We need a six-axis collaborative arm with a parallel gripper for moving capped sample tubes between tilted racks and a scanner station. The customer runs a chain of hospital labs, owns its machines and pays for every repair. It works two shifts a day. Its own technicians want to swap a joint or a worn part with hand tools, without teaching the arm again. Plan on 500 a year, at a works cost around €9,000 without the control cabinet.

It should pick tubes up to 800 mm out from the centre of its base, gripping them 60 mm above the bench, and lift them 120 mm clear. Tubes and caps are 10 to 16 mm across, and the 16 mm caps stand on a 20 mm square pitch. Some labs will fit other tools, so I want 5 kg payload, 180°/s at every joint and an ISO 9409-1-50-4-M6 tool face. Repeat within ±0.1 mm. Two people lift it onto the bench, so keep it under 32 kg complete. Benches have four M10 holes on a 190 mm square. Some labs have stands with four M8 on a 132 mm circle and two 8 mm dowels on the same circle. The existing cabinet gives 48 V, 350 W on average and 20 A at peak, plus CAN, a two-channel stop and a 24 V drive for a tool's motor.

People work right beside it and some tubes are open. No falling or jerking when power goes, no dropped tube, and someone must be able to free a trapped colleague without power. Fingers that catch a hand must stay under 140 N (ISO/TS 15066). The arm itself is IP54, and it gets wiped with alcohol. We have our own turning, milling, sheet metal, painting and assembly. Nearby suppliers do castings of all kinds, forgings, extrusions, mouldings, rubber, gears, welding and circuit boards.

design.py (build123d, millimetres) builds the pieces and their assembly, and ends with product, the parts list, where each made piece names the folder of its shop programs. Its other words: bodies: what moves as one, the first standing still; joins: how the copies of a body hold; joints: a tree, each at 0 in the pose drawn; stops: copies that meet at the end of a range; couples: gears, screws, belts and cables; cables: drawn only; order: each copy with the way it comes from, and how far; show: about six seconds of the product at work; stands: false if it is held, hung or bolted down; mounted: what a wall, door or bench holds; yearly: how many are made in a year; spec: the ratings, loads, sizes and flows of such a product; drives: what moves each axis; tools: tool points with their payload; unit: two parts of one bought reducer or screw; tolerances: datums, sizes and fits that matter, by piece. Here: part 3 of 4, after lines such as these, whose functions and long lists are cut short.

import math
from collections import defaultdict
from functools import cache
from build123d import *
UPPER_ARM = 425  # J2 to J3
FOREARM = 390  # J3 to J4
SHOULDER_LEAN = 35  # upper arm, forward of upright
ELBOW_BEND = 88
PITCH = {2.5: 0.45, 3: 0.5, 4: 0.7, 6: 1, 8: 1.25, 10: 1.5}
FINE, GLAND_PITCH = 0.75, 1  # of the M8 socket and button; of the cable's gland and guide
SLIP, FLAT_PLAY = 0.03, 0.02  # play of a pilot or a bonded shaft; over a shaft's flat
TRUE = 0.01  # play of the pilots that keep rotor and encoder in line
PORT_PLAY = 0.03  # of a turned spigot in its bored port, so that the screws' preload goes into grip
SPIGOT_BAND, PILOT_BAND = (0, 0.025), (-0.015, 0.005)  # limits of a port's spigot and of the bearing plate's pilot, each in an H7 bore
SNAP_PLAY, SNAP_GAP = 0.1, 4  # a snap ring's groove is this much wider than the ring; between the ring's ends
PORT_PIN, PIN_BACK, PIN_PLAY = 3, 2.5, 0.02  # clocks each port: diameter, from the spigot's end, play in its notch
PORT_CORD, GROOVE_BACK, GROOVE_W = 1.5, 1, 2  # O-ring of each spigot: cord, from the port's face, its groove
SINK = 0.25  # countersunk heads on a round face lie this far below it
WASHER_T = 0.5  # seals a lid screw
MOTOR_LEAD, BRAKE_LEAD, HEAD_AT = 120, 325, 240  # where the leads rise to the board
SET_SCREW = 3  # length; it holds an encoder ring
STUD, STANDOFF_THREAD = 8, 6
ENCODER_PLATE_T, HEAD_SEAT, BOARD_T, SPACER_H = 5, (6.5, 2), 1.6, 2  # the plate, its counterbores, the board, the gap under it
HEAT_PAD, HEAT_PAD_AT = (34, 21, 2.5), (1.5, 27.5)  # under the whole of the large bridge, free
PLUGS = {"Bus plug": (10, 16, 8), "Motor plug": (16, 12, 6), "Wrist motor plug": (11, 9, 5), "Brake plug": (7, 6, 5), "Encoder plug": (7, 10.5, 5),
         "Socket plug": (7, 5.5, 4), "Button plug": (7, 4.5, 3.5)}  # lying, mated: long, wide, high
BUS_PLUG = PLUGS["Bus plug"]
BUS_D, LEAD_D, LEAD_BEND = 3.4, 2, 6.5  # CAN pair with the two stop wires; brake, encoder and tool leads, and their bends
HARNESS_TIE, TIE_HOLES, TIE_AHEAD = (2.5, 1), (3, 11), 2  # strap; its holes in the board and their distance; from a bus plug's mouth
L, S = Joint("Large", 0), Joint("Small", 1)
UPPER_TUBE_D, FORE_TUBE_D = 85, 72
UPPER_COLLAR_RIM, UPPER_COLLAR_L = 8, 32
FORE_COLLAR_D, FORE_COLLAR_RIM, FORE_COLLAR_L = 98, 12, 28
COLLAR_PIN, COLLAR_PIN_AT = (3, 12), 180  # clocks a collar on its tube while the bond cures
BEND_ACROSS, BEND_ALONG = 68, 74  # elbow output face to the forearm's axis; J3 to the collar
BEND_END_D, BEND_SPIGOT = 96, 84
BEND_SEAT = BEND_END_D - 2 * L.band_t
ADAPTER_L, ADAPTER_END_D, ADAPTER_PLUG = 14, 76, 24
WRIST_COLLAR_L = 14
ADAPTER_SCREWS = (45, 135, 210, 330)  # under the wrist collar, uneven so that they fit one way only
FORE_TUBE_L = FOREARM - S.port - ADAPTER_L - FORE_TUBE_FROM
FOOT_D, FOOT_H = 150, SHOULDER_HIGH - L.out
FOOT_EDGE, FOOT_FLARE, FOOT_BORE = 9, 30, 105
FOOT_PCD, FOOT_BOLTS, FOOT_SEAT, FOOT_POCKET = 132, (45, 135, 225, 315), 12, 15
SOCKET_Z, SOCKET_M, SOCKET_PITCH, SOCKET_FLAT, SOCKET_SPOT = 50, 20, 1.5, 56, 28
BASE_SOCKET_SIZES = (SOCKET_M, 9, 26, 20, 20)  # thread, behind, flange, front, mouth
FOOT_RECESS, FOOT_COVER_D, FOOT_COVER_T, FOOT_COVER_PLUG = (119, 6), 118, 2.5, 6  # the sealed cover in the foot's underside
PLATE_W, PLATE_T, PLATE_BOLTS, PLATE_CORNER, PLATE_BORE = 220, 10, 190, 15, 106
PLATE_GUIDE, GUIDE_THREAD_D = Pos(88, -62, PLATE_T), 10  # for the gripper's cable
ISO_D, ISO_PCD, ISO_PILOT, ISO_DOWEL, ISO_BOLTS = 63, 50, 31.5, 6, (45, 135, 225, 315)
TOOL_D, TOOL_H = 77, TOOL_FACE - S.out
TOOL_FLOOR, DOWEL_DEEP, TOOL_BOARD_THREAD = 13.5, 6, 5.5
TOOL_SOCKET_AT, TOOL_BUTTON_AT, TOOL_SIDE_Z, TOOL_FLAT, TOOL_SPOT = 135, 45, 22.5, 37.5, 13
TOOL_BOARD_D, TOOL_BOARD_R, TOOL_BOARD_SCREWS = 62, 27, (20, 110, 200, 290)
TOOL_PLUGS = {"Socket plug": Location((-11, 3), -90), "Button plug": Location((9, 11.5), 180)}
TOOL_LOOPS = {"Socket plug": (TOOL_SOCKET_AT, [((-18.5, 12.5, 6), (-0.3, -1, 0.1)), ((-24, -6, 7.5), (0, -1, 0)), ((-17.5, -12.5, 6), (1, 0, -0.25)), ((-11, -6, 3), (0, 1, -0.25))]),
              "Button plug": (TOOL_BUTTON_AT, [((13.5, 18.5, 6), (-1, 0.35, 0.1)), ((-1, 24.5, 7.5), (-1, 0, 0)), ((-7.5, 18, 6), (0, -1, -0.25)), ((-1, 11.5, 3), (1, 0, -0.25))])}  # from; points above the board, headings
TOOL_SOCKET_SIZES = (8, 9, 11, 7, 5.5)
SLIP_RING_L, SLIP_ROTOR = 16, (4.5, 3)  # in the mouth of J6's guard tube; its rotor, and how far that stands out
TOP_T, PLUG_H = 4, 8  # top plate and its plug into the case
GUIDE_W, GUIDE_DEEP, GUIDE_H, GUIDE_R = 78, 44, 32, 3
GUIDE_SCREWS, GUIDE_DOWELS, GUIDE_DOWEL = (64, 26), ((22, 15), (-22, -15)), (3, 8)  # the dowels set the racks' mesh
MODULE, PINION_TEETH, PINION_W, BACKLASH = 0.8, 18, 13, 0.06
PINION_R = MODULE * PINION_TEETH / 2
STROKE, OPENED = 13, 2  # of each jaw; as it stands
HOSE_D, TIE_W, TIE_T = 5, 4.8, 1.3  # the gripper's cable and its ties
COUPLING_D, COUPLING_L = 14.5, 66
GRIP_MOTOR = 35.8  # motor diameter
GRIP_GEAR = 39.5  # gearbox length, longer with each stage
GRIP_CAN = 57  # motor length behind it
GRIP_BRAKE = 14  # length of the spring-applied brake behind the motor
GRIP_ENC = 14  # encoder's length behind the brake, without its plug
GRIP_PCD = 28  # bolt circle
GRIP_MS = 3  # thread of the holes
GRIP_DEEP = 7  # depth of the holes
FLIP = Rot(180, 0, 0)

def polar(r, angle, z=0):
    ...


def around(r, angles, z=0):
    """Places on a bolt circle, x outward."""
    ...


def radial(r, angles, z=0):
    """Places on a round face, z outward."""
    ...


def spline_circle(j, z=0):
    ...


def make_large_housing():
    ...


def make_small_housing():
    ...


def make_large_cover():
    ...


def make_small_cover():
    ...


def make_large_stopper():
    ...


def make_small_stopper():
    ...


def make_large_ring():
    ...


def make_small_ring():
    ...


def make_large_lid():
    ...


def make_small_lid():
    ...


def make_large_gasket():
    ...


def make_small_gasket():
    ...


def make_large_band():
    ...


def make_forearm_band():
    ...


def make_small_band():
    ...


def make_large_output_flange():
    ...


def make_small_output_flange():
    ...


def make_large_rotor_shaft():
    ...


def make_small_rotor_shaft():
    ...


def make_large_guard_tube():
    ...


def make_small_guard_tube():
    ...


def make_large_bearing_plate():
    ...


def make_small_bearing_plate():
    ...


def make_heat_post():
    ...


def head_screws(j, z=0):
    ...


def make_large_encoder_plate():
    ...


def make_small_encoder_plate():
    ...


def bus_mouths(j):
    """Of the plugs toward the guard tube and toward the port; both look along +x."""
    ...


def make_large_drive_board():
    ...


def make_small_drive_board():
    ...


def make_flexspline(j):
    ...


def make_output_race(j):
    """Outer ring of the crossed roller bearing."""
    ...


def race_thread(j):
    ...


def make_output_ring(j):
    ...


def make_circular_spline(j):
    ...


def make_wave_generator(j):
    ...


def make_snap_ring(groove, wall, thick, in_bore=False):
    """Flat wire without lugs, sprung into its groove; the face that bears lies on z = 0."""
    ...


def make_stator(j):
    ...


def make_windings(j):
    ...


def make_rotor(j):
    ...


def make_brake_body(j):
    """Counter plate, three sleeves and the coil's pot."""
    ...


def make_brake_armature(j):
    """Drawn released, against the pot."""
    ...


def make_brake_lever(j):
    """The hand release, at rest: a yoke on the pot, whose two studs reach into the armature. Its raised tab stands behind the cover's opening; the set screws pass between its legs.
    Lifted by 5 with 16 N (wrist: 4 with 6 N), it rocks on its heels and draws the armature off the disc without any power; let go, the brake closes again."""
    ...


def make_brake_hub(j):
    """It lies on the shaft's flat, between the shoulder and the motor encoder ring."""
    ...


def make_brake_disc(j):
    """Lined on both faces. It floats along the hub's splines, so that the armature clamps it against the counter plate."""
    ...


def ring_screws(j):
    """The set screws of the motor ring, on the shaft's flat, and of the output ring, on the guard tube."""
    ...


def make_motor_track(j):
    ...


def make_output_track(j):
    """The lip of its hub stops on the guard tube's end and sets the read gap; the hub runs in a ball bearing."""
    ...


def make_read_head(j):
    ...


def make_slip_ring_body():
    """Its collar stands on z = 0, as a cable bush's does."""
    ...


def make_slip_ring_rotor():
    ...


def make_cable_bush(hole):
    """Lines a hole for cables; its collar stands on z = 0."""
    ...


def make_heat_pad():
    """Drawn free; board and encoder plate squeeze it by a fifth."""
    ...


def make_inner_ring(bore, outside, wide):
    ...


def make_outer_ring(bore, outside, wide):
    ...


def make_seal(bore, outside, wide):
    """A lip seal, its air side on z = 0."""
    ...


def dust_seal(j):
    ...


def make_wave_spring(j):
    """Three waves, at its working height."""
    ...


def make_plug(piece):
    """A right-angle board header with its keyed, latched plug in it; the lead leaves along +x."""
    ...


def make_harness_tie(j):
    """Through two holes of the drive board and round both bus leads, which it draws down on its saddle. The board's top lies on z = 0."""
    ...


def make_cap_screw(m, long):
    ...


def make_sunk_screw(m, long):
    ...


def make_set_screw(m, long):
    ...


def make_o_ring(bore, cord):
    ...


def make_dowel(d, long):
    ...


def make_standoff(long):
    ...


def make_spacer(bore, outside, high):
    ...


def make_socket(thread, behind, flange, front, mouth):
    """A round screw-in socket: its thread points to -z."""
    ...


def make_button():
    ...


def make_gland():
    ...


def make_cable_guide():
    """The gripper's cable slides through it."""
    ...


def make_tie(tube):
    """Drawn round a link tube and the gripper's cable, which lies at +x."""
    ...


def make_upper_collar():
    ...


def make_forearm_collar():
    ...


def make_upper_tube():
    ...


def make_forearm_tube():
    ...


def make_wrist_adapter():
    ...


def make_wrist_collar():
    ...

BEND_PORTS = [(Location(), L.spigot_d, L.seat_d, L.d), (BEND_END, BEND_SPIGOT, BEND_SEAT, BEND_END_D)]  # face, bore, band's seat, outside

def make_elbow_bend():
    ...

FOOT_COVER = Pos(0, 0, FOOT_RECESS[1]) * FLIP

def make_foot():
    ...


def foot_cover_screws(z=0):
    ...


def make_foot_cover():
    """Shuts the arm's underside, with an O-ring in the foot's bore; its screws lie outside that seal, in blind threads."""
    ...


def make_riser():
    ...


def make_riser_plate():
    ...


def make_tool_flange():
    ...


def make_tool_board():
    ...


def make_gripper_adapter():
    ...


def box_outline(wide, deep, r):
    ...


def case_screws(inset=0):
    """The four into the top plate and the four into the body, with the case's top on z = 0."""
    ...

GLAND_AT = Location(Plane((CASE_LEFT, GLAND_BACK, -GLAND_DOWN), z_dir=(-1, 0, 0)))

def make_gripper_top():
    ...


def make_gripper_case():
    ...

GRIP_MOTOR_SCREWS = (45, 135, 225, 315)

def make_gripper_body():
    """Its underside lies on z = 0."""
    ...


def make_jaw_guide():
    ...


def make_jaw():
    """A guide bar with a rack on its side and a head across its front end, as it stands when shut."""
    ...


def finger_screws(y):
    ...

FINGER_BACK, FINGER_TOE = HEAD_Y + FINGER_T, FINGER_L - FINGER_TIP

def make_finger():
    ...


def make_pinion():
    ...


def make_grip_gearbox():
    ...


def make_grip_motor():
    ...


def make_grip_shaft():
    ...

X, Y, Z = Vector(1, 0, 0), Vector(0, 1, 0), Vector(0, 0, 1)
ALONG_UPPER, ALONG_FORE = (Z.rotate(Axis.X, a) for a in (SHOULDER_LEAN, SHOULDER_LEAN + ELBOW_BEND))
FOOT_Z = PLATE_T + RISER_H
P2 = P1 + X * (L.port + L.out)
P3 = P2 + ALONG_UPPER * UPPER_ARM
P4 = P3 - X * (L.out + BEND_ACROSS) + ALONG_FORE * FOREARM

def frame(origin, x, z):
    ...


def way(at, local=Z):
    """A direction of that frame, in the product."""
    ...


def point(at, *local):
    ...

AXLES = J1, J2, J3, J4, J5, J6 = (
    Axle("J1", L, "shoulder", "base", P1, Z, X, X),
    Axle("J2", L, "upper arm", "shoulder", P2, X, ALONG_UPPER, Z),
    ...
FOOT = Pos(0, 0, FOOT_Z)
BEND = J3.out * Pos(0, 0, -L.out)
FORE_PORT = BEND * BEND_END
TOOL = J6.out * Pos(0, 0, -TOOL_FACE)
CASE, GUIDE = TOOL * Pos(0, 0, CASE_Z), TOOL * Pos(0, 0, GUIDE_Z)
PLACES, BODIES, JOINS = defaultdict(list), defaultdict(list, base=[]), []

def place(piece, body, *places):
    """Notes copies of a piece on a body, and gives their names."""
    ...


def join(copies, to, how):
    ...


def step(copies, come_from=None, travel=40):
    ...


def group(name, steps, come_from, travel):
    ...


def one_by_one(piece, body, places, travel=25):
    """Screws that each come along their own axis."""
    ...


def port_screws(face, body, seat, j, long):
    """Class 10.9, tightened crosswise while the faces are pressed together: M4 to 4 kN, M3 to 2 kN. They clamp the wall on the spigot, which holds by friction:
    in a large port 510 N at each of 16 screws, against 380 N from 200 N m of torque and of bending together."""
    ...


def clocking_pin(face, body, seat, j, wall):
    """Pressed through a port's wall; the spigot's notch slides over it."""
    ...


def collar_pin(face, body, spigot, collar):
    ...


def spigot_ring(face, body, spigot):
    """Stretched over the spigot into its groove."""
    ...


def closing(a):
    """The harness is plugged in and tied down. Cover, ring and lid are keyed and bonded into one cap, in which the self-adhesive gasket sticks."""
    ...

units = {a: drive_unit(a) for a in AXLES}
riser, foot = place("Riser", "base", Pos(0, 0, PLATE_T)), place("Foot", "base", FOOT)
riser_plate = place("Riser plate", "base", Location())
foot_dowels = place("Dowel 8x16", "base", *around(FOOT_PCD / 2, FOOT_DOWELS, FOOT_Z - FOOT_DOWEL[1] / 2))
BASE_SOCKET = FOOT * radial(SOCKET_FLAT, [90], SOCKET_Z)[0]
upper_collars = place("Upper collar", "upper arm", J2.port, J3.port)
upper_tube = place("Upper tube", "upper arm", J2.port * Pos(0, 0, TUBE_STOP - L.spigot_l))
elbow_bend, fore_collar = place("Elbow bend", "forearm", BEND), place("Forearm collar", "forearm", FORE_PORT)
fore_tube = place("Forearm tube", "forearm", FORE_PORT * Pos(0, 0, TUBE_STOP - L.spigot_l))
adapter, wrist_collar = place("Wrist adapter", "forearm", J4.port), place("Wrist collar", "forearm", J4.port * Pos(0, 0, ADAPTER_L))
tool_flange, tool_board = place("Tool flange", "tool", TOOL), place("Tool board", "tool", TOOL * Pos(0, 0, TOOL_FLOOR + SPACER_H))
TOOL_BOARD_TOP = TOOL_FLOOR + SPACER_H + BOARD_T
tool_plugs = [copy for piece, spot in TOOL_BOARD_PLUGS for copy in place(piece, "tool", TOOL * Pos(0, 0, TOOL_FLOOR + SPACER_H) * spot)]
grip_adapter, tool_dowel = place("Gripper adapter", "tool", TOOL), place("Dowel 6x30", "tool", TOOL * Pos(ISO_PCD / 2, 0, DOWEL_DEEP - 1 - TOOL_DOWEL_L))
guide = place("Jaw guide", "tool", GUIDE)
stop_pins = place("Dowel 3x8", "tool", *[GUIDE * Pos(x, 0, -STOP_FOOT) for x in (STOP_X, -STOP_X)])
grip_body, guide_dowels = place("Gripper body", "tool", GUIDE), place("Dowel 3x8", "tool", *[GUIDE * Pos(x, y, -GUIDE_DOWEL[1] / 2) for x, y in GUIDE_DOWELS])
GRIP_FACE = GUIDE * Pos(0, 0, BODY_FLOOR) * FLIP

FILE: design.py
grip_gearbox, grip_motor, grip_shaft = (place(piece, body, GRIP_FACE) for piece, body in (("Gripper gearbox", "tool"), ("Gripper motor", "tool"), ("Gripper motor shaft", "pinion")))
pinion = place("Pinion", "pinion", GUIDE * Pos(0, 0, -PINION_W))
JAWS = {"front jaw": GUIDE * Pos(0, -OPENED, 0), "rear jaw": GUIDE * Rot(0, 0, 180) * Pos(0, -OPENED, 0)}
jaws = {body: place("Jaw", body, at) for body, at in JAWS.items()}
join(foot_dowels, riser, "press")
join(upper_collars, upper_tube, "glue")
join(fore_collar + adapter + wrist_collar, fore_tube, "glue")
join(tool_plugs, tool_board, "solder")
join(tool_dowel, grip_adapter, "press")
join(stop_pins, guide, "glue")
join(guide_dowels, grip_body, "press")
join(pinion, grip_shaft, "glue")  # the flat carries the torque

# Screws go in with thread locker, which also seals them; those of the lids have a nylon patch and a captive sealing washer instead.
# Each joint is zeroed on the bench from its port's pin to its flange's notch, and its board keeps the offset, so that a spare joint needs no teaching.
ORDER = [
    *[{"group": "stand", "steps": [step(riser_plate), step(riser, Z, 20), step(place("Sunk screw M8x25", "base", *[FLIP * at for at in around(FOOT_PCD / 2, FOOT_BOLTS, -SINK)]), -Z), step(foot_dowels, Z)]}, step(["@stand"])],
    step(place("Cable guide", "base", PLATE_GUIDE), Z, 20),
    *group("foot", [step(foot), *group("foot cover", [step(place("Foot cover", "base", FOOT * FOOT_COVER)), spigot_ring(FOOT * FOOT_COVER, "base", FOOT_BORE)], -Z, 20),
                    step(place("Cap screw M3x8", "base", *[FOOT * FOOT_COVER * at for at in foot_cover_screws(FOOT_COVER_T)]), -Z, 20)], Z, 20),
    step(place("Cap screw M8x25", "base", *around(FOOT_PCD / 2, FOOT_BOLTS, FOOT_Z + FOOT_SEAT)), Z, 90),
    step(place("Base socket", "base", BASE_SOCKET), Y, 30),
    clocking_pin(FOOT * Pos(0, 0, FOOT_H), "base", L.seat_d, L, foot),
    *group("J1", units[J1], Z, 30),
    *port_screws(Pos(0, 0, FOOT_Z + FOOT_H), "base", L.seat_d, L, 12),
    *group("J2", units[J2], X, 30),
    *port_screws(J1.port, "shoulder", L.seat_d, L, 12),
    *group("upper link", [step(upper_tube), step(upper_collars[:1], -ALONG_UPPER, 60), step(upper_collars[1:], ALONG_UPPER, 60),
                          *[s for a, copy in zip((J2, J3), upper_collars) for s in (collar_pin(a.port, "upper arm", L.spigot_d, [copy]), spigot_ring(a.port, "upper arm", L.spigot_d))]], ALONG_UPPER, 30),
    *port_screws(J2.port, "upper arm", L.seat_d, L, 16),
    *group("J3", units[J3], ALONG_UPPER, 30),
    *port_screws(J3.port, "upper arm", L.seat_d, L, 16),
    *group("bend", [step(elbow_bend), *[clocking_pin(BEND * face, "forearm", seat, L, elbow_bend) for face, _, seat, _ in BEND_PORTS]], -X, 30),
    *port_screws(BEND, "forearm", L.seat_d, L, 12),
    *group("fore link", [step(fore_tube), step(adapter, ALONG_FORE, 40),
                         *one_by_one("Sunk screw M3x8", "forearm", [J4.port * at for at in radial(FORE_TUBE_D / 2 - SINK, ADAPTER_SCREWS, ADAPTER_L + WRIST_COLLAR_L / 2)]),
                         step(wrist_collar, -ALONG_FORE, FORE_TUBE_L + 10), step(fore_collar, -ALONG_FORE, 60), collar_pin(FORE_PORT, "forearm", BEND_SPIGOT, fore_collar),
                         spigot_ring(FORE_PORT, "forearm", BEND_SPIGOT), spigot_ring(J4.port, "forearm", S.spigot_d)], ALONG_FORE, 30),
    *port_screws(FORE_PORT, "forearm", BEND_SEAT, L, 12),
    *group("J4", units[J4], ALONG_FORE, 30),
    *port_screws(J4.port, "forearm", S.seat_d, S, 10),
    *group("J5", units[J5], X, 30),
    *port_screws(J5.port, "wrist 1", S.seat_d, S, 10),
    *group("J6", units[J6], -Y, 30),
    *port_screws(J6.port, "wrist 2", S.seat_d, S, 10),
    *group("tool end", [
        step(tool_flange),
        clocking_pin(TOOL * Pos(0, 0, TOOL_H), "tool", TOOL_D, S, tool_flange),
        step(place("Spacer", "tool", *[TOOL * at for at in around(TOOL_BOARD_R, TOOL_BOARD_SCREWS, TOOL_FLOOR)]), Z),
        *group("tool board", [step(tool_board), step(tool_plugs, Z, 15)], Z, 40),
        step(place("Cap screw M2.5x8", "tool", *[TOOL * at for at in around(TOOL_BOARD_R, TOOL_BOARD_SCREWS, TOOL_BOARD_TOP)]), Z),
        *one_by_one("Tool socket", "tool", [TOOL * radial(TOOL_FLAT, [TOOL_SOCKET_AT], TOOL_SIDE_Z)[0]]),
        *one_by_one("Teach button", "tool", [TOOL * radial(TOOL_FLAT, [TOOL_BUTTON_AT], TOOL_SIDE_Z)[0]])], -Z, 20),
    *port_screws(TOOL * Pos(0, 0, TOOL_H), "tool", TOOL_D, S, 10),
]
# Each band is stretched on before its port is joined, waits on the neck, and is slid into its recess over the screws
for size, body, face, under in (("Large", "base", Pos(0, 0, FOOT_Z + FOOT_H), foot), ("Large", "forearm", BEND, elbow_bend), ("Forearm", "forearm", FORE_PORT, elbow_bend), *[(a.j.name, a.held, a.port, a.housing) for a in AXLES]):
    seam = place(size + " band", body, face)
    join(seam, under, "press")
    ORDER.append({"put": seam, "in_place": "opened"})
for a in AXLES:
    ORDER += closing(a)
ORDER += [
    *group("adapter", [step(grip_adapter), step(tool_dowel, Z)], -Z, 15),
    step(place("Gripper top", "tool", CASE), -Z, 15),
    step(place("Cap screw M6x40", "tool", *[CASE * at * FLIP for at in around(ISO_PCD / 2, ISO_BOLTS, -PLUG_H)]), -Z, 45),
    *group("hand", [
        step(grip_body),
        step(guide_dowels, -Z, 10),
        *group("hand drive", [step(grip_gearbox + grip_motor + grip_shaft), step(pinion, -Z, 20)], Z, 110),
        step(place("Sunk screw M3x16", "tool", *[GUIDE * FLIP * at for at in around(GRIP_PCD / 2, GRIP_MOTOR_SCREWS, -SINK)]), -Z, 20),
        *group("slides", [step(guide), step(stop_pins, Z), *[step(jaw, Z) for jaw in jaws.values()]], -Z, 20),
        step(place("Cap screw M4x40", "tool", *[GUIDE * Pos(x, y, -GUIDE_H) * FLIP for x, y, _ in box_outline(*GUIDE_SCREWS, 0)]), -Z, 45),
        *[s for body, at in JAWS.items() for s in (step(place("Finger", body, at), way(at, -Y), 45), step(place("Sunk screw M4x12", body, *[at * p for p in finger_screws(FINGER_BACK)]), way(at, -Y), 20))],
        step(place("Gripper case", "tool", CASE), Z, 80),
        *one_by_one("Sunk screw M3x8", "tool", [CASE * at for at in case_screws()[1]]),
        *one_by_one("Cable gland", "tool", [CASE * GLAND_AT])], -Z, 20),
    *one_by_one("Sunk screw M3x8", "tool", [CASE * at for at in case_screws()[0]]),
]
UPPER_TIES = [frame(P2 + ALONG_UPPER * s, -X, ALONG_UPPER) for s in (L.port + UPPER_COLLAR_L + 10, UPPER_ARM - L.port - UPPER_COLLAR_L - 12)]
FORE_HOSE = ((FOREARM - BEND_ALONG - FORE_COLLAR_L - 12, -85), (FOREARM / 2, -60), (S.port + ADAPTER_L + WRIST_COLLAR_L + 12, -35))  # back from J4; round the tube
FORE_WAY = [frame(P4 - ALONG_FORE * s, X.rotate(Axis((0, 0, 0), ALONG_FORE), side), ALONG_FORE) for s, side in FORE_HOSE]
FORE_TIES = FORE_WAY[::2]
for piece, body, places, under in (("Upper tie", "upper arm", UPPER_TIES, upper_tube), ("Forearm tie", "forearm", FORE_TIES, fore_tube)):
    ties = place(piece, body, *places)
    join(ties, under, "tie")
    ORDER.append({"put": ties, "in_place": "tied"})

if __name__ == "__main__":
    assembly = Compound(children=[
        *[at * make_large_housing() for at in PLACES["Large housing"]],  # Large housing
        *[at * make_stator(L) for at in PLACES["Large stator"]],  # Large stator
        *[at * make_rotor(L) for at in PLACES["Large rotor"]],  # Large rotor
        *[at * make_large_rotor_shaft() for at in PLACES["Large rotor shaft"]],  # Large rotor shaft
        *[at * make_seal(*L.gear_seal) for at in PLACES["Large gear seal"]],  # Large gear seal
        *[at * make_outer_ring(*L.front) for at in PLACES["Large front bearing outer ring"]],  # Large front bearing outer ring
        *[at * make_inner_ring(*L.front) for at in PLACES["Large front bearing inner ring"]],  # Large front bearing inner ring
        *[at * make_outer_ring(*L.rear) for at in PLACES["Large rear bearing outer ring"]],  # Large rear bearing outer ring
        *[at * make_inner_ring(*L.rear) for at in PLACES["Large rear bearing inner ring"]],  # Large rear bearing inner ring
        *[at * make_flexspline(L) for at in PLACES["Large flexspline"]],  # Large flexspline
        *[at * make_circular_spline(L) for at in PLACES["Large circular spline"]],  # Large circular spline
        *[at * make_wave_generator(L) for at in PLACES["Large wave generator"]],  # Large wave generator
        *[at * make_output_race(L) for at in PLACES["Large output bearing outer ring"]],  # Large output bearing outer ring
        *[at * make_output_ring(L) for at in PLACES["Large output bearing inner ring"]],  # Large output bearing inner ring
        *[at * make_seal(*dust_seal(L)) for at in PLACES["Large dust seal"]],  # Large dust seal
        *[at * make_large_output_flange() for at in PLACES["Large output flange"]],  # Large output flange
        *[at * make_seal(*L.nose_seal) for at in PLACES["Large nose seal"]],  # Large nose seal
        *[at * make_large_guard_tube() for at in PLACES["Large guard tube"]],  # Large guard tube
        *[at * make_brake_disc(L) for at in PLACES["Large brake disc"]],  # Large brake disc
        *[at * make_brake_hub(L) for at in PLACES["Large brake hub"]],  # Large brake hub
        *[at * make_motor_track(L) for at in PLACES["Large motor encoder ring"]],  # Large motor encoder ring
        *[at * make_output_track(L) for at in PLACES["Large output encoder ring"]],  # Large output encoder ring
        *[at * make_large_encoder_plate() for at in PLACES["Large encoder plate"]],  # Large encoder plate
        *[at * make_outer_ring(*L.steady) for at in PLACES["Large encoder bearing outer ring"]],  # Large encoder bearing outer ring
        *[at * make_inner_ring(*L.steady) for at in PLACES["Large encoder bearing inner ring"]],  # Large encoder bearing inner ring
        *[at * make_large_drive_board() for at in PLACES["Large drive board"]],  # Large drive board
        *[at * make_harness_tie(L) for at in PLACES["Large harness tie"]],  # Large harness tie
        *[at * make_cable_bush(L.tube_bore) for at in PLACES["Large cable bush"]],  # Large cable bush
        *[at * make_windings(L) for at in PLACES["Large windings"]],  # Large windings
        *[at * make_wave_spring(L) for at in PLACES["Large wave spring"]],  # Large wave spring
        *[at * make_large_bearing_plate() for at in PLACES["Large bearing plate"]],  # Large bearing plate
        *[at * make_brake_body(L) for at in PLACES["Large brake body"]],  # Large brake body
        *[at * make_brake_armature(L) for at in PLACES["Large brake armature"]],  # Large brake armature
        *[at * make_brake_lever(L) for at in PLACES["Large brake lever"]],  # Large brake lever
        *[at * make_snap_ring(*L.bore_snap, True) for at in PLACES["Large bore snap ring"]],  # Large bore snap ring
        *[at * make_snap_ring(*L.shaft_snap) for at in PLACES["Large shaft snap ring"]],  # Large shaft snap ring
        *[at * make_snap_ring(*L.cam_snap) for at in PLACES["Large wave generator snap ring"]],  # Large wave generator snap ring
        *[at * make_read_head(L) for at in PLACES["Large encoder read head"]],  # Large encoder read head
        *[at * make_large_band() for at in PLACES["Large band"]],  # Large band
        *[at * make_large_cover() for at in PLACES["Large cover"]],  # Large cover
        *[at * make_large_ring() for at in PLACES["Large ring"]],  # Large ring
        *[at * make_large_lid() for at in PLACES["Large lid"]],  # Large lid
        *[at * make_large_gasket() for at in PLACES["Large gasket"]],  # Large gasket
        *[at * make_large_stopper() for at in PLACES["Large stopper"]],  # Large stopper
        *[at * make_small_housing() for at in PLACES["Small housing"]],  # Small housing
        *[at * make_stator(S) for at in PLACES["Small stator"]],  # Small stator
        *[at * make_rotor(S) for at in PLACES["Small rotor"]],  # Small rotor
        *[at * make_small_rotor_shaft() for at in PLACES["Small rotor shaft"]],  # Small rotor shaft
        *[at * make_seal(*S.gear_seal) for at in PLACES["Small gear seal"]],  # Small gear seal
        *[at * make_outer_ring(*S.front) for at in PLACES["Small front bearing outer ring"]],  # Small front bearing outer ring
        *[at * make_inner_ring(*S.front) for at in PLACES["Small front bearing inner ring"]],  # Small front bearing inner ring
        *[at * make_outer_ring(*S.rear) for at in PLACES["Small rear bearing outer ring"]],  # Small rear bearing outer ring
        *[at * make_inner_ring(*S.rear) for at in PLACES["Small rear bearing inner ring"]],  # Small rear bearing inner ring
        *[at * make_flexspline(S) for at in PLACES["Small flexspline"]],  # Small flexspline
        *[at * make_circular_spline(S) for at in PLACES["Small circular spline"]],  # Small circular spline
        *[at * make_wave_generator(S) for at in PLACES["Small wave generator"]],  # Small wave generator
        *[at * make_output_race(S) for at in PLACES["Small output bearing outer ring"]],  # Small output bearing outer ring
        *[at * make_output_ring(S) for at in PLACES["Small output bearing inner ring"]],  # Small output bearing inner ring
        *[at * make_seal(*dust_seal(S)) for at in PLACES["Small dust seal"]],  # Small dust seal
        *[at * make_small_output_flange() for at in PLACES["Small output flange"]],  # Small output flange
        *[at * make_seal(*S.nose_seal) for at in PLACES["Small nose seal"]],  # Small nose seal
        *[at * make_small_guard_tube() for at in PLACES["Small guard tube"]],  # Small guard tube
        *[at * make_brake_disc(S) for at in PLACES["Small brake disc"]],  # Small brake disc
        *[at * make_brake_hub(S) for at in PLACES["Small brake hub"]],  # Small brake hub
        *[at * make_motor_track(S) for at in PLACES["Small motor encoder ring"]],  # Small motor encoder ring
        *[at * make_output_track(S) for at in PLACES["Small output encoder ring"]],  # Small output encoder ring
        *[at * make_small_encoder_plate() for at in PLACES["Small encoder plate"]],  # Small encoder plate
        *[at * make_outer_ring(*S.steady) for at in PLACES["Small encoder bearing outer ring"]],  # Small encoder bearing outer ring
        *[at * make_inner_ring(*S.steady) for at in PLACES["Small encoder bearing inner ring"]],  # Small encoder bearing inner ring
        *[at * make_small_drive_board() for at in PLACES["Small drive board"]],  # Small drive board
        *[at * make_harness_tie(S) for at in PLACES["Small harness tie"]],  # Small harness tie
        *[at * make_cable_bush(S.tube_bore) for at in PLACES["Small cable bush"]],  # Small cable bush
        *[at * make_windings(S) for at in PLACES["Small windings"]],  # Small windings
        *[at * make_wave_spring(S) for at in PLACES["Small wave spring"]],  # Small wave spring
        *[at * make_small_bearing_plate() for at in PLACES["Small bearing plate"]],  # Small bearing plate
        *[at * make_brake_body(S) for at in PLACES["Small brake body"]],  # Small brake body
        *[at * make_brake_armature(S) for at in PLACES["Small brake armature"]],  # Small brake armature
        *[at * make_brake_lever(S) for at in PLACES["Small brake lever"]],  # Small brake lever
        *[at * make_snap_ring(*S.bore_snap, True) for at in PLACES["Small bore snap ring"]],  # Small bore snap ring
        *[at * make_snap_ring(*S.shaft_snap) for at in PLACES["Small shaft snap ring"]],  # Small shaft snap ring
        *[at * make_snap_ring(*S.cam_snap) for at in PLACES["Small wave generator snap ring"]],  # Small wave generator snap ring
        *[at * make_read_head(S) for at in PLACES["Small encoder read head"]],  # Small encoder read head
        *[at * make_small_band() for at in PLACES["Small band"]],  # Small band
        *[at * make_small_cover() for at in PLACES["Small cover"]],  # Small cover
        *[at * make_small_ring() for at in PLACES["Small ring"]],  # Small ring
        *[at * make_small_lid() for at in PLACES["Small lid"]],  # Small lid
        *[at * make_small_gasket() for at in PLACES["Small gasket"]],  # Small gasket
        *[at * make_small_stopper() for at in PLACES["Small stopper"]],  # Small stopper
        *[at * make_plug("Bus plug") for at in PLACES["Bus plug"]],  # Bus plug

        *[at * make_plug("Motor plug") for at in PLACES["Motor plug"]],  # Motor plug
        *[at * make_plug("Wrist motor plug") for at in PLACES["Wrist motor plug"]],  # Wrist motor plug
        *[at * make_plug("Brake plug") for at in PLACES["Brake plug"]],  # Brake plug
        *[at * make_plug("Encoder plug") for at in PLACES["Encoder plug"]],  # Encoder plug
        *[at * make_plug("Socket plug") for at in PLACES["Socket plug"]],  # Socket plug
        *[at * make_plug("Button plug") for at in PLACES["Button plug"]],  # Button plug
        *[at * make_heat_pad() for at in PLACES["Heat pad"]],  # Heat pad
        *[at * make_heat_post() for at in PLACES["Heat post"]],  # Heat post
        *[at * make_slip_ring_body() for at in PLACES["Slip ring body"]],  # Slip ring body
        *[at * make_slip_ring_rotor() for at in PLACES["Slip ring rotor"]],  # Slip ring rotor
        *[at * make_riser() for at in PLACES["Riser"]],  # Riser
        *[at * make_foot() for at in PLACES["Foot"]],  # Foot
        *[at * make_foot_cover() for at in PLACES["Foot cover"]],  # Foot cover
        *[at * make_riser_plate() for at in PLACES["Riser plate"]],  # Riser plate
        *[at * make_upper_collar() for at in PLACES["Upper collar"]],  # Upper collar
        *[at * make_upper_tube() for at in PLACES["Upper tube"]],  # Upper tube
        *[at * make_elbow_bend() for at in PLACES["Elbow bend"]],  # Elbow bend
        *[at * make_forearm_collar() for at in PLACES["Forearm collar"]],  # Forearm collar
        *[at * make_forearm_tube() for at in PLACES["Forearm tube"]],  # Forearm tube
        *[at * make_wrist_adapter() for at in PLACES["Wrist adapter"]],  # Wrist adapter
        *[at * make_wrist_collar() for at in PLACES["Wrist collar"]],  # Wrist collar
        *[at * make_tool_flange() for at in PLACES["Tool flange"]],  # Tool flange
        *[at * make_tool_board() for at in PLACES["Tool board"]],  # Tool board
        *[at * make_gripper_adapter() for at in PLACES["Gripper adapter"]],  # Gripper adapter
        *[at * make_jaw_guide() for at in PLACES["Jaw guide"]],  # Jaw guide
        *[at * make_grip_gearbox() for at in PLACES["Gripper gearbox"]],  # Gripper gearbox
        *[at * make_grip_motor() for at in PLACES["Gripper motor"]],  # Gripper motor
        *[at * make_grip_shaft() for at in PLACES["Gripper motor shaft"]],  # Gripper motor shaft
        *[at * make_pinion() for at in PLACES["Pinion"]],  # Pinion
        *[at * make_jaw() for at in PLACES["Jaw"]],  # Jaw
        *[at * make_cable_guide() for at in PLACES["Cable guide"]],  # Cable guide
        *[at * make_socket(*BASE_SOCKET_SIZES) for at in PLACES["Base socket"]],  # Base socket
        *[at * make_spacer(2.7, 5, SPACER_H) for at in PLACES["Spacer"]],  # Spacer
        *[at * make_spacer(3.2, 6, SPACER_H) for at in PLACES["Board spacer"]],  # Board spacer
        *[at * make_spacer(3, 5.8, WASHER_T) for at in PLACES["Sealing washer"]],  # Sealing washer
        *[at * make_socket(*TOOL_SOCKET_SIZES) for at in PLACES["Tool socket"]],  # Tool socket
        *[at * make_button() for at in PLACES["Teach button"]],  # Teach button
        *[at * make_forearm_band() for at in PLACES["Forearm band"]],  # Forearm band
        *[at * make_gripper_top() for at in PLACES["Gripper top"]],  # Gripper top
        *[at * make_gripper_body() for at in PLACES["Gripper body"]],  # Gripper body
        *[at * make_finger() for at in PLACES["Finger"]],  # Finger
        *[at * make_gripper_case() for at in PLACES["Gripper case"]],  # Gripper case
        *[at * make_gland() for at in PLACES["Cable gland"]],  # Cable gland
        *[at * make_tie(UPPER_TUBE_D) for at in PLACES["Upper tie"]],  # Upper tie
        *[at * make_tie(FORE_TUBE_D) for at in PLACES["Forearm tie"]],  # Forearm tie
        *[at * make_cap_screw(2.5, 8) for at in PLACES["Cap screw M2.5x8"]],  # Cap screw M2.5x8
        *[at * make_cap_screw(3, 12) for at in PLACES["Cap screw M3x12"]],  # Cap screw M3x12
        *[at * make_cap_screw(3, 20) for at in PLACES["Cap screw M3x20"]],  # Cap screw M3x20
        *[at * make_cap_screw(3, 6) for at in PLACES["Cap screw M3x6"]],  # Cap screw M3x6
        *[at * make_cap_screw(3, 8) for at in PLACES["Cap screw M3x8"]],  # Cap screw M3x8
        *[at * make_cap_screw(4, 25) for at in PLACES["Cap screw M4x25"]],  # Cap screw M4x25
        *[at * make_cap_screw(4, 30) for at in PLACES["Cap screw M4x30"]],  # Cap screw M4x30
        *[at * make_cap_screw(4, 40) for at in PLACES["Cap screw M4x40"]],  # Cap screw M4x40
        *[at * make_cap_screw(6, 40) for at in PLACES["Cap screw M6x40"]],  # Cap screw M6x40
        *[at * make_cap_screw(8, 25) for at in PLACES["Cap screw M8x25"]],  # Cap screw M8x25
        *[at * make_dowel(3, 8) for at in PLACES["Dowel 3x8"]],  # Dowel 3x8
        *[at * make_dowel(PORT_PIN, 6) for at in PLACES["Dowel 3x6"]],  # Dowel 3x6
        *[at * make_dowel(*COLLAR_PIN) for at in PLACES["Dowel 3x12"]],  # Dowel 3x12
        *[at * make_dowel(6, 30) for at in PLACES["Dowel 6x30"]],  # Dowel 6x30
        *[at * make_dowel(8, 16) for at in PLACES["Dowel 8x16"]],  # Dowel 8x16
        *[at * make_standoff(9) for at in PLACES["Standoff 9"]],  # Standoff 9
        *[at * make_standoff(10) for at in PLACES["Standoff 10"]],  # Standoff 10
        *[at * make_standoff(35) for at in PLACES["Standoff 35"]],  # Standoff 35
        *[at * make_set_screw(3, SET_SCREW) for at in PLACES["Set screw M3x3"]],  # Set screw M3x3
        *[at * make_o_ring(37, 0.6) for at in PLACES["O-ring 37x0.6"]],  # O-ring 37x0.6
        *[at * make_o_ring(57, 1) for at in PLACES["O-ring 57x1"]],  # O-ring 57x1
        *[at * make_o_ring(65, 1.5) for at in PLACES["O-ring 65x1.5"]],  # O-ring 65x1.5
        *[at * make_o_ring(66, 1.5) for at in PLACES["O-ring 66x1.5"]],  # O-ring 66x1.5
        *[at * make_o_ring(81, 1.5) for at in PLACES["O-ring 81x1.5"]],  # O-ring 81x1.5
        *[at * make_o_ring(93, 1.5) for at in PLACES["O-ring 93x1.5"]],  # O-ring 93x1.5
        *[at * make_o_ring(97, 1.5) for at in PLACES["O-ring 97x1.5"]],  # O-ring 97x1.5
        *[at * make_o_ring(102, 1.5) for at in PLACES["O-ring 102x1.5"]],  # O-ring 102x1.5
        *[at * make_sunk_screw(3, 10) for at in PLACES["Sunk screw M3x10"]],  # Sunk screw M3x10
        *[at * make_sunk_screw(3, 16) for at in PLACES["Sunk screw M3x16"]],  # Sunk screw M3x16
        *[at * make_sunk_screw(3, 8) for at in PLACES["Sunk screw M3x8"]],  # Sunk screw M3x8
        *[at * make_sunk_screw(4, 12) for at in PLACES["Sunk screw M4x12"]],  # Sunk screw M4x12
        *[at * make_sunk_screw(4, 16) for at in PLACES["Sunk screw M4x16"]],  # Sunk screw M4x16
        *[at * make_sunk_screw(8, 25) for at in PLACES["Sunk screw M8x25"]],  # Sunk screw M8x25
    ])

# ================================================================ the product
BLACK, GREY, TEAL, BRIGHT = "#2b3033 paint", "#b4b6b6 plastic", "#35e6c4 plastic", "polished aluminium"
ALLOY, CAST = "aluminium 6061-T6", "aluminium A356"


def made(name, material, finish):
    return {name: {"folder": name.lower().replace(" ", "_"), "material": material, "finish": finish}}


def bought(name, what, material, finish, grams, **more):
    return {name: {"bought": what, "material": material, "finish": finish, "grams": grams, **more}}


def thread(d, start, end, male=False, pitch=None):
    return {"male": male, "d": d, "pitch": pitch or PITCH[d], "from": list(start), "to": list(end)}


def joint_pieces(j, gear, motor, brake, spring, grams):
    n, g = j.name + " ", iter(grams)
    encoder = f"dual magnetic ring encoder {j.track_d}, 17 bit motor track and 19 bit absolute output track, 3.3 V"
    motor_set, output_set = ([thread(3, at.position, point(at, 0, 0, -wall))] for at, wall in zip(ring_screws(j), (2.5, SET_SCREW)))
    race_threads = [thread(j.m, p.position, p.position + Z * race_thread(j)) for p in spline_circle(j, j.race_z - 1)]
    pieces = (
        made(n + "housing", CAST, BLACK) | made(n + "cover", "PC-ABS", GREY) | made(n + "ring", "PC", TEAL) | made(n + "lid", "PC-ABS", GREY)
        | made(n + "gasket", "foam", "black foam") | made(n + "stopper", "rubber EPDM", "#e8862a rubber") | made(n + "band", "rubber EPDM", "#2b3033 rubber") | made(n + "output flange", ALLOY, BRIGHT)
        | made(n + "rotor shaft", "alloy steel 42CrMo4", "bright steel") | made(n + "guard tube", "stainless steel 304", "stainless steel")
        | made(n + "bearing plate", ALLOY, "aluminium") | made(n + "encoder plate", "aluminium 5052-H32", "aluminium") | made(n + "drive board", "FR4", "green")
        | bought(n + "flexspline", gear, "alloy steel", "bright steel", next(g)) | bought(n + "circular spline", gear, "ductile iron", "grey steel", next(g))
        | bought(n + "wave generator", gear, "bearing steel", "bright steel", next(g)) | bought(n + "output bearing outer ring", gear, "bearing steel", "grey steel", next(g))
        | bought(n + "output bearing inner ring", gear, "bearing steel", "bright steel", next(g), threads=race_threads)
        | bought(n + "stator", motor, "laminated silicon steel", "steel", next(g)) | bought(n + "windings", motor, "copper", "copper", next(g))
        | bought(n + "rotor", motor, "steel ring with neodymium magnets", "nickel", next(g))
        | bought(n + "brake body", brake, "mild steel S235", "zinc steel", next(g)) | bought(n + "brake armature", brake, "mild steel S235", "grey steel", next(g))
        | bought(n + "brake disc", brake, "steel disc with linings", "blackened steel", next(g)) | bought(n + "brake hub", brake, "steel C45", "blackened steel", next(g))
        | bought(n + "brake lever", brake, "mild steel S235", "zinc steel", next(g))
        | bought(n + "motor encoder ring", encoder, "aluminium with a magnet track", "blackened steel", next(g), threads=motor_set)
        | bought(n + "output encoder ring", encoder, "aluminium with a magnet track", "blackened steel", next(g), threads=output_set)
        | bought(n + "encoder read head", encoder, "potted circuit board", "blue plastic", 5, threads=[thread(3, p.position, p.position - Z * 4) for p in head_screws(j, j.encoder_z)])
        | bought(n + "harness tie", f"cable tie 2.5 x 100 with a saddle for leads of {j.power_d}, nylon, 80 N", "PA6", "white plastic", 0.2)
        | bought(n + "cable bush", f"flanged cable bush for a {j.tube_bore} mm hole, nylon", "PA6", "black plastic", round(0.012 * j.tube_bore, 1))
        | bought(n + "wave spring", spring, "spring steel", "bright steel", round(0.02 * j.rear[1], 1), flexible=True))
    for name, sizes, clearance in (("front", j.front, "C3"), ("rear", j.rear, "C3"), ("encoder", j.steady, "CN")):
        for ring_name, share in (("inner", 0.4), ("outer", 0.6)):
            pieces |= bought(f"{n}{name} bearing {ring_name} ring", "thin section ball bearing %d x %d x %d, shielded, clearance %s" % (*sizes, clearance), "bearing steel", "ground steel", round(share * 0.0042 * (sizes[1] ** 2 - sizes[0] ** 2) * sizes[2], 1))
    for name, seat, (groove, wall, thick) in (("bore", j.front[1], j.bore_snap), ("shaft", j.front[0], j.shaft_snap), ("wave generator", j.cam_seat, j.cam_snap)):
        what = f"{'bore' if groove > seat else 'shaft'} circlip of flat wire, without lugs, {seat} x {thick}, groove {groove} x {thick + SNAP_PLAY:g}"
        pieces |= bought(f"{n}{name} snap ring", what, "spring steel", "blackened spring steel", round(0.024 * seat * wall * thick, 1), flexible=True)
    for name, sizes in (("gear", j.gear_seal), ("nose", j.nose_seal), ("dust", dust_seal(j))):
        pieces |= bought(f"{n}{name} seal", "rotary shaft seal %d x %d x %d, NBR" % sizes, "rubber NBR", "black rubber", round(0.0012 * (sizes[1] ** 2 - sizes[0] ** 2) * sizes[2], 1))
    return pieces


PIECES = (
    joint_pieces(L, "strain wave reducer, hat unit 25 of the high-torque series with crossed roller output bearing, 100 to 1, 87 N m at 2000 rpm, 140 N m mean, 204 N m peak",
                 "frameless torque motor 76 x 22, bore 40, 48 V, 1.8 N m at 15 A, 3100 rpm", "spring-applied hollow brake 2.5 N m, 48 V, 9 W, bore 29, disc floating on a splined hub, hand release lever cranked by 7",
                 "wave spring washer 41.6 x 35 x 0.5, 3.3 free, 80 N", (130, 170, 130, 420, 380, 250, 140, 170, 290, 43, 18, 15, 22, 19, 12))
    | joint_pieces(S, "strain wave reducer, hat unit 14 of the high-torque series with crossed roller output bearing, 100 to 1, 10 N m at 2000 rpm, 14 N m mean, 36 N m peak",
                   "frameless torque motor 50 x 14, bore 26, 48 V, 0.42 N m at 4.4 A, 3800 rpm", "spring-applied hollow brake 0.4 N m, 48 V, 4 W, bore 16, disc floating on a splined hub, hand release lever cranked by 7",
                   "wave spring washer 25.6 x 21.4 x 0.3, 2.3 free, 33 N", (45, 40, 28, 125, 105, 69, 43, 49, 110, 19, 6, 8, 14, 11, 5))
    | made("Riser plate", ALLOY, "#9a9c9e paint") | made("Riser", ALLOY, "#74777b paint") | made("Foot", ALLOY, BLACK) | made("Foot cover", ALLOY, "aluminium") | made("Elbow bend", CAST, BLACK) | made("Heat post", ALLOY, "aluminium")
    | made("Upper tube", ALLOY, BRIGHT) | made("Upper collar", ALLOY, BRIGHT) | made("Forearm tube", ALLOY, BRIGHT) | made("Forearm collar", ALLOY, BRIGHT)
    | made("Wrist collar", ALLOY, BRIGHT) | made("Wrist adapter", ALLOY, BLACK) | made("Forearm band", "rubber EPDM", "#2b3033 rubber")
    | made("Tool flange", ALLOY, BRIGHT) | made("Tool board", "FR4", "green") | made("Gripper adapter", ALLOY, BRIGHT) | made("Gripper top", ALLOY, "#1c1c1c anodised aluminium")
    | made("Gripper case", "aluminium 6063-T6", "#4a4a48 anodised aluminium") | made("Gripper body", ALLOY, "#1c1c1c anodised aluminium") | made("Jaw guide", ALLOY, "aluminium")
    | made("Jaw", "stainless steel 303", "stainless steel") | made("Finger", ALLOY, "aluminium") | made("Pinion", "alloy steel 42CrMo4", "blackened steel")
    | bought("Gripper gearbox", GRIP_DRIVE := "planetary gear motor 36 mm, 24 V, 110 rpm, 1.5 N m, power-off brake, encoder", "steel and zinc", "steel", 181.7,
             threads=[thread(GRIP_MS, p.position, p.position - Z * GRIP_DEEP) for p in around(GRIP_PCD / 2, GRIP_MOTOR_SCREWS)])
    | bought("Gripper motor", GRIP_DRIVE, "zinc steel", "grey zinc steel", 272) | bought("Gripper motor shaft", GRIP_DRIVE, "steel C45", "steel", 11)
    | bought("Bus plug", "keyed header and plug, 4 power and 4 signal contacts, 60 V, 30 A and 3 A", "PA6 with brass contacts", "yellow plastic", 3)
    | bought("Motor plug", "keyed header and plug, 3 contacts, 60 V, 30 A", "PA6 with brass contacts", "yellow plastic", 3)
    | bought("Wrist motor plug", "keyed header and plug, 3 contacts, 100 V, 5 A", "PA6 with brass contacts", "white plastic", 0.8)
    | bought("Brake plug", "keyed header and plug, 2 contacts, 100 V, 2 A", "PA6 with brass contacts", "white plastic", 0.3)
    | bought("Encoder plug", "keyed header and plug, 6 contacts, 50 V, 2 A", "PA6 with brass contacts", "white plastic", 0.4)
    | bought("Socket plug", "keyed header and plug, 2 rows of 3 contacts, 50 V, 2 A", "PA6 with brass contacts", "white plastic", 0.2)
    | bought("Button plug", "keyed header and plug, 2 contacts, 50 V, 1 A", "PA6 with brass contacts", "white plastic", 0.1)
    | bought("Base socket", "M23 screw-in socket, 6 contacts, 125 V, 28 A, IP67", "brass", "nickel", 45, threads=[thread(SOCKET_M, (0, 0, 0), (0, 0, -9), True, SOCKET_PITCH)])
    | bought("Tool socket", "M8 screw-in socket, 6 contacts, 30 V, 2 A, IP67", "brass", "nickel", 5, threads=[thread(8, (0, 0, 0), (0, 0, -9), True, FINE)])
    | bought("Teach button", "screw-in push button 8 mm, momentary, 24 V, 0.5 A, IP67", "stainless steel", "stainless steel", 4, threads=[thread(8, (0, 0, 0), (0, 0, -9), True, FINE)])
    | bought("Cable gland", "miniature cable gland M8 x 1, cable 3.5 to 5 mm, IP68", "PA6", "black plastic", 2, threads=[thread(8, (0, 0, 0), (0, 0, -5), True, GLAND_PITCH)])
    | bought("Cable guide", "screw-in feed-through M10 x 1, bore 6.5 with a rounded mouth", "brass", "nickel", 12, threads=[thread(GUIDE_THREAD_D, (0, 0, 0), (0, 0, 1 - PLATE_T), True, GLAND_PITCH)])
    | bought("Heat pad", "soft thermal gap pad %g x %g x %g, self-adhesive, insulating, 5 W/m K" % HEAT_PAD, "silicone", "grey rubber", 5)
    | bought("Slip ring body", SLIP_RING := "capsule slip ring 10 x 17, 4 ways, 60 V, 2 A, gold contacts", "PA6 with brass contacts", "black plastic", 3)
    | bought("Slip ring rotor", SLIP_RING, "PA6 with brass contacts", "black plastic", 1)
    | bought("Spacer", "spacer sleeve 2.7 x 5 x 2", "PA6", "white plastic", 0.05) | bought("Board spacer", "aluminium round spacer M3 x 2, plain, outside 6", "aluminium", "aluminium", 0.1)
    | bought("Sealing washer", "captive sealing washer 3 x 5.8 x 0.5, nylon", "PA6", "black plastic", 0.01)
    | bought("Upper tie", "cable tie 4.8 x 370, nylon, 220 N, round the upper tube", "PA6", "black plastic", 2.4) | bought("Forearm tie", "cable tie 4.8 x 300, nylon, 220 N, round the forearm tube", "PA6", "black plastic", 2)
)
for name in PLACES:
    kind, _, size = name.rpartition(" ")
    if standard := {"Cap screw": "ISO4762", "Sunk screw": "ISO10642", "Set screw": "ISO4026", "Dowel": "ISO2338"}.get(kind):
        PIECES[name] = {"bought": f"{standard} {size}", "finish": "zinc steel"}
    elif kind == "O-ring":
        PIECES[name] = {"bought": f"ORING {size}", "material": "rubber NBR", "finish": "black rubber"}
    elif kind == "Standoff":
        PIECES |= bought(name, f"male-female hexagon standoff M3 x {size} + {STUD}, 5.5 across flats, brass", "brass", "brass", round(0.22 * int(size), 1),
                         threads=[thread(3, (0, 0, -0.75), (0, 0, -STUD), True), thread(3, (0, 0, int(size)), (0, 0, int(size) - STANDOFF_THREAD))])


def fit(d, z, size):
    return {"at": [0, -d / 2, z], "size": size}


def spigot_fit(spigot, j, face=0):
    """On both sides of the O-ring's groove."""
    return {"features": [fit(spigot - PORT_PLAY, face - back, list(SPIGOT_BAND)) for back in (GROOVE_BACK / 2, j.screw_back)]}


TOLERANCES = {
    **{f"{j.name} output flange": spigot_fit(j.spigot_d, j, -j.out) for j in (L, S)},
    **{f"{j.name} bearing plate": {"features": [fit(j.stator_d + SLIP - TRUE, j.plate_z - 1, list(PILOT_BAND))]} for j in (L, S)},
    "Upper collar": spigot_fit(L.spigot_d, L), "Forearm collar": spigot_fit(BEND_SPIGOT, L), "Wrist adapter": spigot_fit(S.spigot_d, S),
    "Tool flange": {"features": [fit(S.spigot_d, TOOL_H - S.screw_back, "H7")]},
}

# Each axis: the link before it, the link that it moves, and its range from the pose as drawn.
# These are the arm's own ranges; the controller keeps it off the table and off itself. The gripper's outside cable allows J4 to J6 a quarter turn
# each way, which is set as a limit with that tool. Past it the cable's snap-in coupling parts at 40 N, long before a tie (220 N) or the gland gives, and the gripper's brake keeps its grip.
LINKS = {J1: ("base", "shoulder", (-360, 360)), J2: ("shoulder", "upper arm", (-360 - SHOULDER_LEAN, 360 - SHOULDER_LEAN)), J3: ("upper arm", "forearm", (-160 - ELBOW_BEND, 160 - ELBOW_BEND)),
         J4: ("forearm", "wrist 1", (-360, 360)), J5: ("wrist 1", "wrist 2", (-360, 360)), J6: ("wrist 2", "tool", (-360, 360))}
# Held torque is the gear's mean limit; motor x 101 x 0.8 gives 145 and 34 N m all day. The peak is the gear's, at 21 and 4.7 A.
# The brakes give 252 and 40 N m at the joints: 1.8 and 2.9 times what the stretched, loaded arm asks.
# Payload curve: with the tool level, J4's 14 N m bear 5 kg at the flange's face, and 2 kg between the fingers of this gripper; with the tool hanging, 5 kg.
TORQUE = {L: (140, 200), S: (14, 36)}
# The gripper's current limit, N m: 111 N on one rack alone, under the 140 N that ISO/TS 15066 allows a hand. 40 N a finger takes 0.78 with PTFE grease in the slides.
GRIP_LIMIT = 0.8
JAW_RATE = math.radians(PINION_R)  # mm a degree
JAW_RANGE = [-OPENED, STROKE - OPENED]

# Rails, all from the cabinet through the base socket and two bus plugs on each drive board:
#   Motor rail, 48 V, 20 A, in the power pair. The resistor that takes the braking energy stays on the arm's side of its contactor.
#   Where the conductor gets thinner, the pair is latched into the branch contacts of the first bus plug, behind that board's fuse:
#   at J3 10 A for the wrist's pairs (0.75 mm2), at J6 1.5 A for the slip ring (2 A), its lead and the tool board.
#   Brake rail, 48 V, 0.8 A, and control rail, 48 V, 0.2 A: the two stop wires beside the CAN pair. No bridge can feed either of them.
#   From the control rail each drive board makes 12 V, 0.1 A for its gate drivers, and from that 3.3 V, 0.1 A for controller, CAN transceiver and encoders.
#   The tool board makes 24 V, 0.5 A for the tool socket and 3.3 V, 0.05 A for itself. All these are step-down converters.
# Motors J1 to J3 (15 A, 21 A for a second) and J4 to J6 (4.7 A peak): the six-transistor bridge of the joint's own board, through motor plug and motor lead.
#   The large bridge loses 6 W at most, which pad, encoder plate and heat posts lead to the housing at 3.5 K/W. A thermistor watches each bridge.
# Brakes (0.19 and 0.08 A): from the brake rail to a low-side switch, through brake plug and brake lead; a 30 V clamp lets the coil's current die fast.
#   Without power, one person frees a joint by pulling the stopper from its cap and lifting the brake's lever, while bearing the link.
# Encoders (3.3 V): the controller's serial port, through encoder plug and encoder lead.
# Teach button and tool socket: the tool board's controller, each through its own lead and plug.
#   The socket's two outputs, 0.5 A: low-side switches that limit their current and heat, with flyback diodes and pull-downs; a surge diode guards its 24 V.
# Commands: the CAN pair, from the base socket along the power pair to every board. At J6 both pairs go through a slip ring.
# Gripper motor (24 V, 0.7 A), its brake and its encoder: a current-limited bridge in the cabinet, by the eight-core cable outside the arm.
#   A metre of it hangs in the cabinet and pays out through the guide in the riser's plate as J1 and J2 turn
# Stop button: in the cabinet, on two channels and without software. One opens the brake rail, the motor rail and the gripper's 24 V; the other opens the control rail,
#   which takes the gate drive away and turns the brake switches off. Either alone lets the springs close every brake of the arm.
# The bus leads are single fine-stranded wires in a loose sleeve, which twist as a bundle between their ties. They are threaded with bare crimped contacts and latched into their plugs afterwards.
def via(body, at, spot, heading):
    """A point of a cable and its direction, both given in a frame."""
    return [body, list(point(at, *spot)), list(way(at, Vector(heading).normalized()))]


def backward(points):
    return [[body, spot, [-v for v in heading]] for body, spot, heading in reversed(points)]


def plug_z(j):
    return j.board_top + BUS_PLUG[2] / 2


def from_bus_plug(a, mouth, side):
    """Out of the plug and under its tie."""
    return [via(a.held, a.at, (x, side, plug_z(a.j)), X) for x in (mouth, mouth + TIE_AHEAD)]


def to_output(a, side):
    """From the board's first bus plug down into the guard tube, toward the output flange."""
    j = a.j
    return [*from_bus_plug(a, bus_mouths(j)[0], side), via(a.held, a.at, (0, side, plug_z(j) - j.bend_r - 1), -Z), via(a.held, a.at, (0, side, 0), -Z)]


def to_port(a, side):
    """From the board's second bus plug down between sleeve and wall, through the window to the middle of the port."""
    j = a.j
    return [*from_bus_plug(a, bus_mouths(j)[1], side), via(a.held, a.at, (j.way_r, side, plug_z(j) - j.bend_r), -Z),
            via(a.held, a.at, (j.way_r, side, j.bend_r), -Z), via(a.held, a.at, (j.way_r + j.bend_r, side, 0), X)]


def harness(side):
    """The seven runs of one bus lead, which lies that far beside the axes; the last ends at the slip ring."""
    foot_bend, rotor_end = SOCKET_Z + L.bend_r + 4, S.floor_z + SLIP_RING_L + SLIP_ROTOR[1]
    return [
        [via("base", FOOT, (side, SOCKET_FLAT - BASE_SOCKET_SIZES[1], SOCKET_Z), -Y), via("base", FOOT, (side, foot_bend - SOCKET_Z, SOCKET_Z), -Y), via("base", FOOT, (side, 0, foot_bend), Z), *backward(to_output(J1, side))],
        [*to_port(J1, side), *backward(to_output(J2, side))],
        [*to_port(J2, side), *backward(to_port(J3, side))],
        [*to_output(J3, side), via("forearm", BEND, (0, side, -L.band_w), -Z), via("forearm", FORE_PORT, (0, -side, -L.band_w), Z), *backward(to_port(J4, side))],
        [*to_output(J4, side), *backward(to_port(J5, side))],
        [*to_output(J5, side), *backward(to_port(J6, side))],
        [*to_output(J6, side), via(J6.held, J6.at, (0, side, rotor_end), -Z)],
    ]


def cable(name, d, finish, through):
    return {"name": name, "d": d, "finish": finish, "through": through}


def joint_leads(a):
    """Motor, brake and encoder, each up through its notch at the rim and over into its plug."""
    j = a.j
    at = lambda spot, heading: via(a.held, a.at, spot, heading)
    motor_z, loop_z = (j.board_top + PLUGS[piece][2] / 2 for piece in (j.motor_plug, "Brake plug"))
    motor = [at(polar(j.coil_r, MOTOR_LEAD, j.stator_z + j.stack + j.winding), polar(0.8, MOTOR_LEAD, 1)), at(polar(j.brake_d / 2 + j.motor_d + 1, MOTOR_LEAD, j.brake_z), polar(0.6, MOTOR_LEAD, 1)),
             at(polar(j.lead_r, MOTOR_LEAD, motor_z - j.motor_bend), Z), at(polar(j.lead_r, MOTOR_LEAD, motor_z) + X * j.motor_bend, X)]

    def loop(angle, r, z):
        outward, bend = polar(1, angle), j.rise_r - LEAD_BEND
        straight = [at(polar(r, angle, z), outward)] * (r < bend - 1)
        rise = [at(polar(j.rise_r, angle, level), Z) for level in sorted({round(z + LEAD_BEND, 1), round(loop_z - LEAD_BEND, 1)})]
        return [*straight, at(polar(bend, angle, z), outward), *rise, at(polar(bend, angle, loop_z), -outward)]

    return [
        cable(a.name + " motor lead", j.motor_d, "blue rubber", motor),
        cable(a.name + " brake lead", LEAD_D, "white rubber", loop(BRAKE_LEAD, j.brake_d / 2, j.brake_top - 5)),
        cable(a.name + " encoder lead", LEAD_D, "grey rubber", loop(HEAD_AT, j.head_r, loop_z - 2 * LEAD_BEND)),
    ]


def tool_lead(piece):
    """Its plug goes in through the thread first, and spins freely while socket or button is screwed home; the loop then lets it be held above the flange's mouth."""
    (angle, loop), (long, _, high), board = TOOL_LOOPS[piece], PLUGS[piece], TOOL * Pos(0, 0, TOOL_BOARD_TOP)
    start = via("tool", TOOL, polar(TOOL_FLAT - TOOL_SOCKET_SIZES[1], angle, TOOL_SIDE_Z), polar(-1, angle))
    return [start, *[via("tool", board, *p) for p in loop], via("tool", board * TOOL_PLUGS[piece], (long / 2, 0, high / 2), -X)]


def under_tie(body, tie, tube):
    return via(body, tie, ((tube + HOSE_D) / 2 + 0.2, 0, 0), Z)


SLIP_LEAD = [via("tool", TOOL, (x, y, TOOL_BOARD_TOP + z), heading) for (x, y, z), heading in (  # its loop lets the tool flange stand off to be plugged
    ((0, 0, TOOL_H - S.m - 1 - TOOL_BOARD_TOP), -Z), ((0, -6.5, 9.4), -Y), ((10, -18, 7), X), ((20, -8, 5), Y), ((12, 0, 4), -X), ((BUS_PLUG[0] / 2, 0, 4), -X))]
GLAND, COUPLING = CASE * GLAND_AT, Pos(P4 + Vector(-36, 4, -S.d / 2 - 32))
THROUGH_COUPLING = [via("forearm", COUPLING, (0, 0, z), -Z) for z in (0, -COUPLING_L)]
HOSE = [
    via("base", PLATE_GUIDE, (0, 0, -8), Z), via("base", PLATE_GUIDE, (0, 0, 25), Z), via("base", PLATE_GUIDE, (4, -10, 130), Z),
    via("shoulder", Pos(P2), (-62, -70, 0), (0, 0.1, 1)), via("upper arm", UPPER_TIES[0], (63, 10, -34), (-0.4, -0.6, 1)),
    *[under_tie("upper arm", tie, UPPER_TUBE_D) for tie in UPPER_TIES],
    # behind the elbow hangs a loop of 460 from tie to tie, of which J3 takes up 430 at the far end of its range
    via("upper arm", Pos(P3), (-58, 75, -72), (-0.2, 1, 0)), via("upper arm", Pos(P3), (-66, 150, -80), (-0.1, 1, -0.1)), via("forearm", Pos(P3), (-104, 188, -78), (-1, 0, 0.1)),
    via("forearm", Pos(P3), (-140, 150, -66), (0, -1, 0.2)), via("forearm", Pos(P3), (-138, 56, -52), (0, -1, -0.1)),
    via("forearm", FORE_TIES[0], (56, 0, -32), (-0.35, 0, 1)), under_tie("forearm", FORE_TIES[0], FORE_TUBE_D),
    via("forearm", FORE_WAY[1], (FORE_TUBE_D / 2 + HOSE_D, 0, 0), (0, 0.25, 1)), under_tie("forearm", FORE_TIES[1], FORE_TUBE_D),
    via("forearm", COUPLING, (86, 55, 72), (0.25, -0.4, -1)), via("forearm", COUPLING, (62, 28, 26), (-1, -0.6, -0.5)), via("forearm", COUPLING, (22, 7, 23), (-1, -0.35, -0.25)),
    *THROUGH_COUPLING, via("wrist 2", COUPLING, (30, -40, -COUPLING_L - 28), (0.7, -1, 0.1)),
    via("tool", GLAND, (0, 0, 16), -Z), via("tool", GLAND, (0, 0, -5), -Z),
    via("tool", GRIP_FACE, (-7.5, -0.2 * GRIP_MOTOR, -GRIP_GEAR - GRIP_CAN - GRIP_BRAKE - GRIP_ENC - 3), X),
]
CABLES = [
    *[cable(f"Power pair {k + 1}", (L if k < 3 else S).power_d, "red rubber", run) for k, run in enumerate(harness(BUS_D / 2 + 0.1))],
    *[cable(f"CAN pair and stop wires {k + 1}" if k < 6 else "CAN pair 7", BUS_D, "violet rubber", run) for k, run in enumerate(harness(-L.power_d / 2 - 0.1))],
    *[lead for a in AXLES for lead in joint_leads(a)],
    *[cable(name, LEAD_D, "grey rubber", tool_lead(plug)) for name, plug in zip(("Tool socket lead", "Teach button lead"), TOOL_PLUGS)],
    cable("Slip ring lead", LEAD_D, "grey rubber", SLIP_LEAD),
    cable("Gripper cable", HOSE_D, "black rubber", HOSE),
    cable("Snap-in M12 coupling on the gripper cable", COUPLING_D, "black rubber", THROUGH_COUPLING),
]
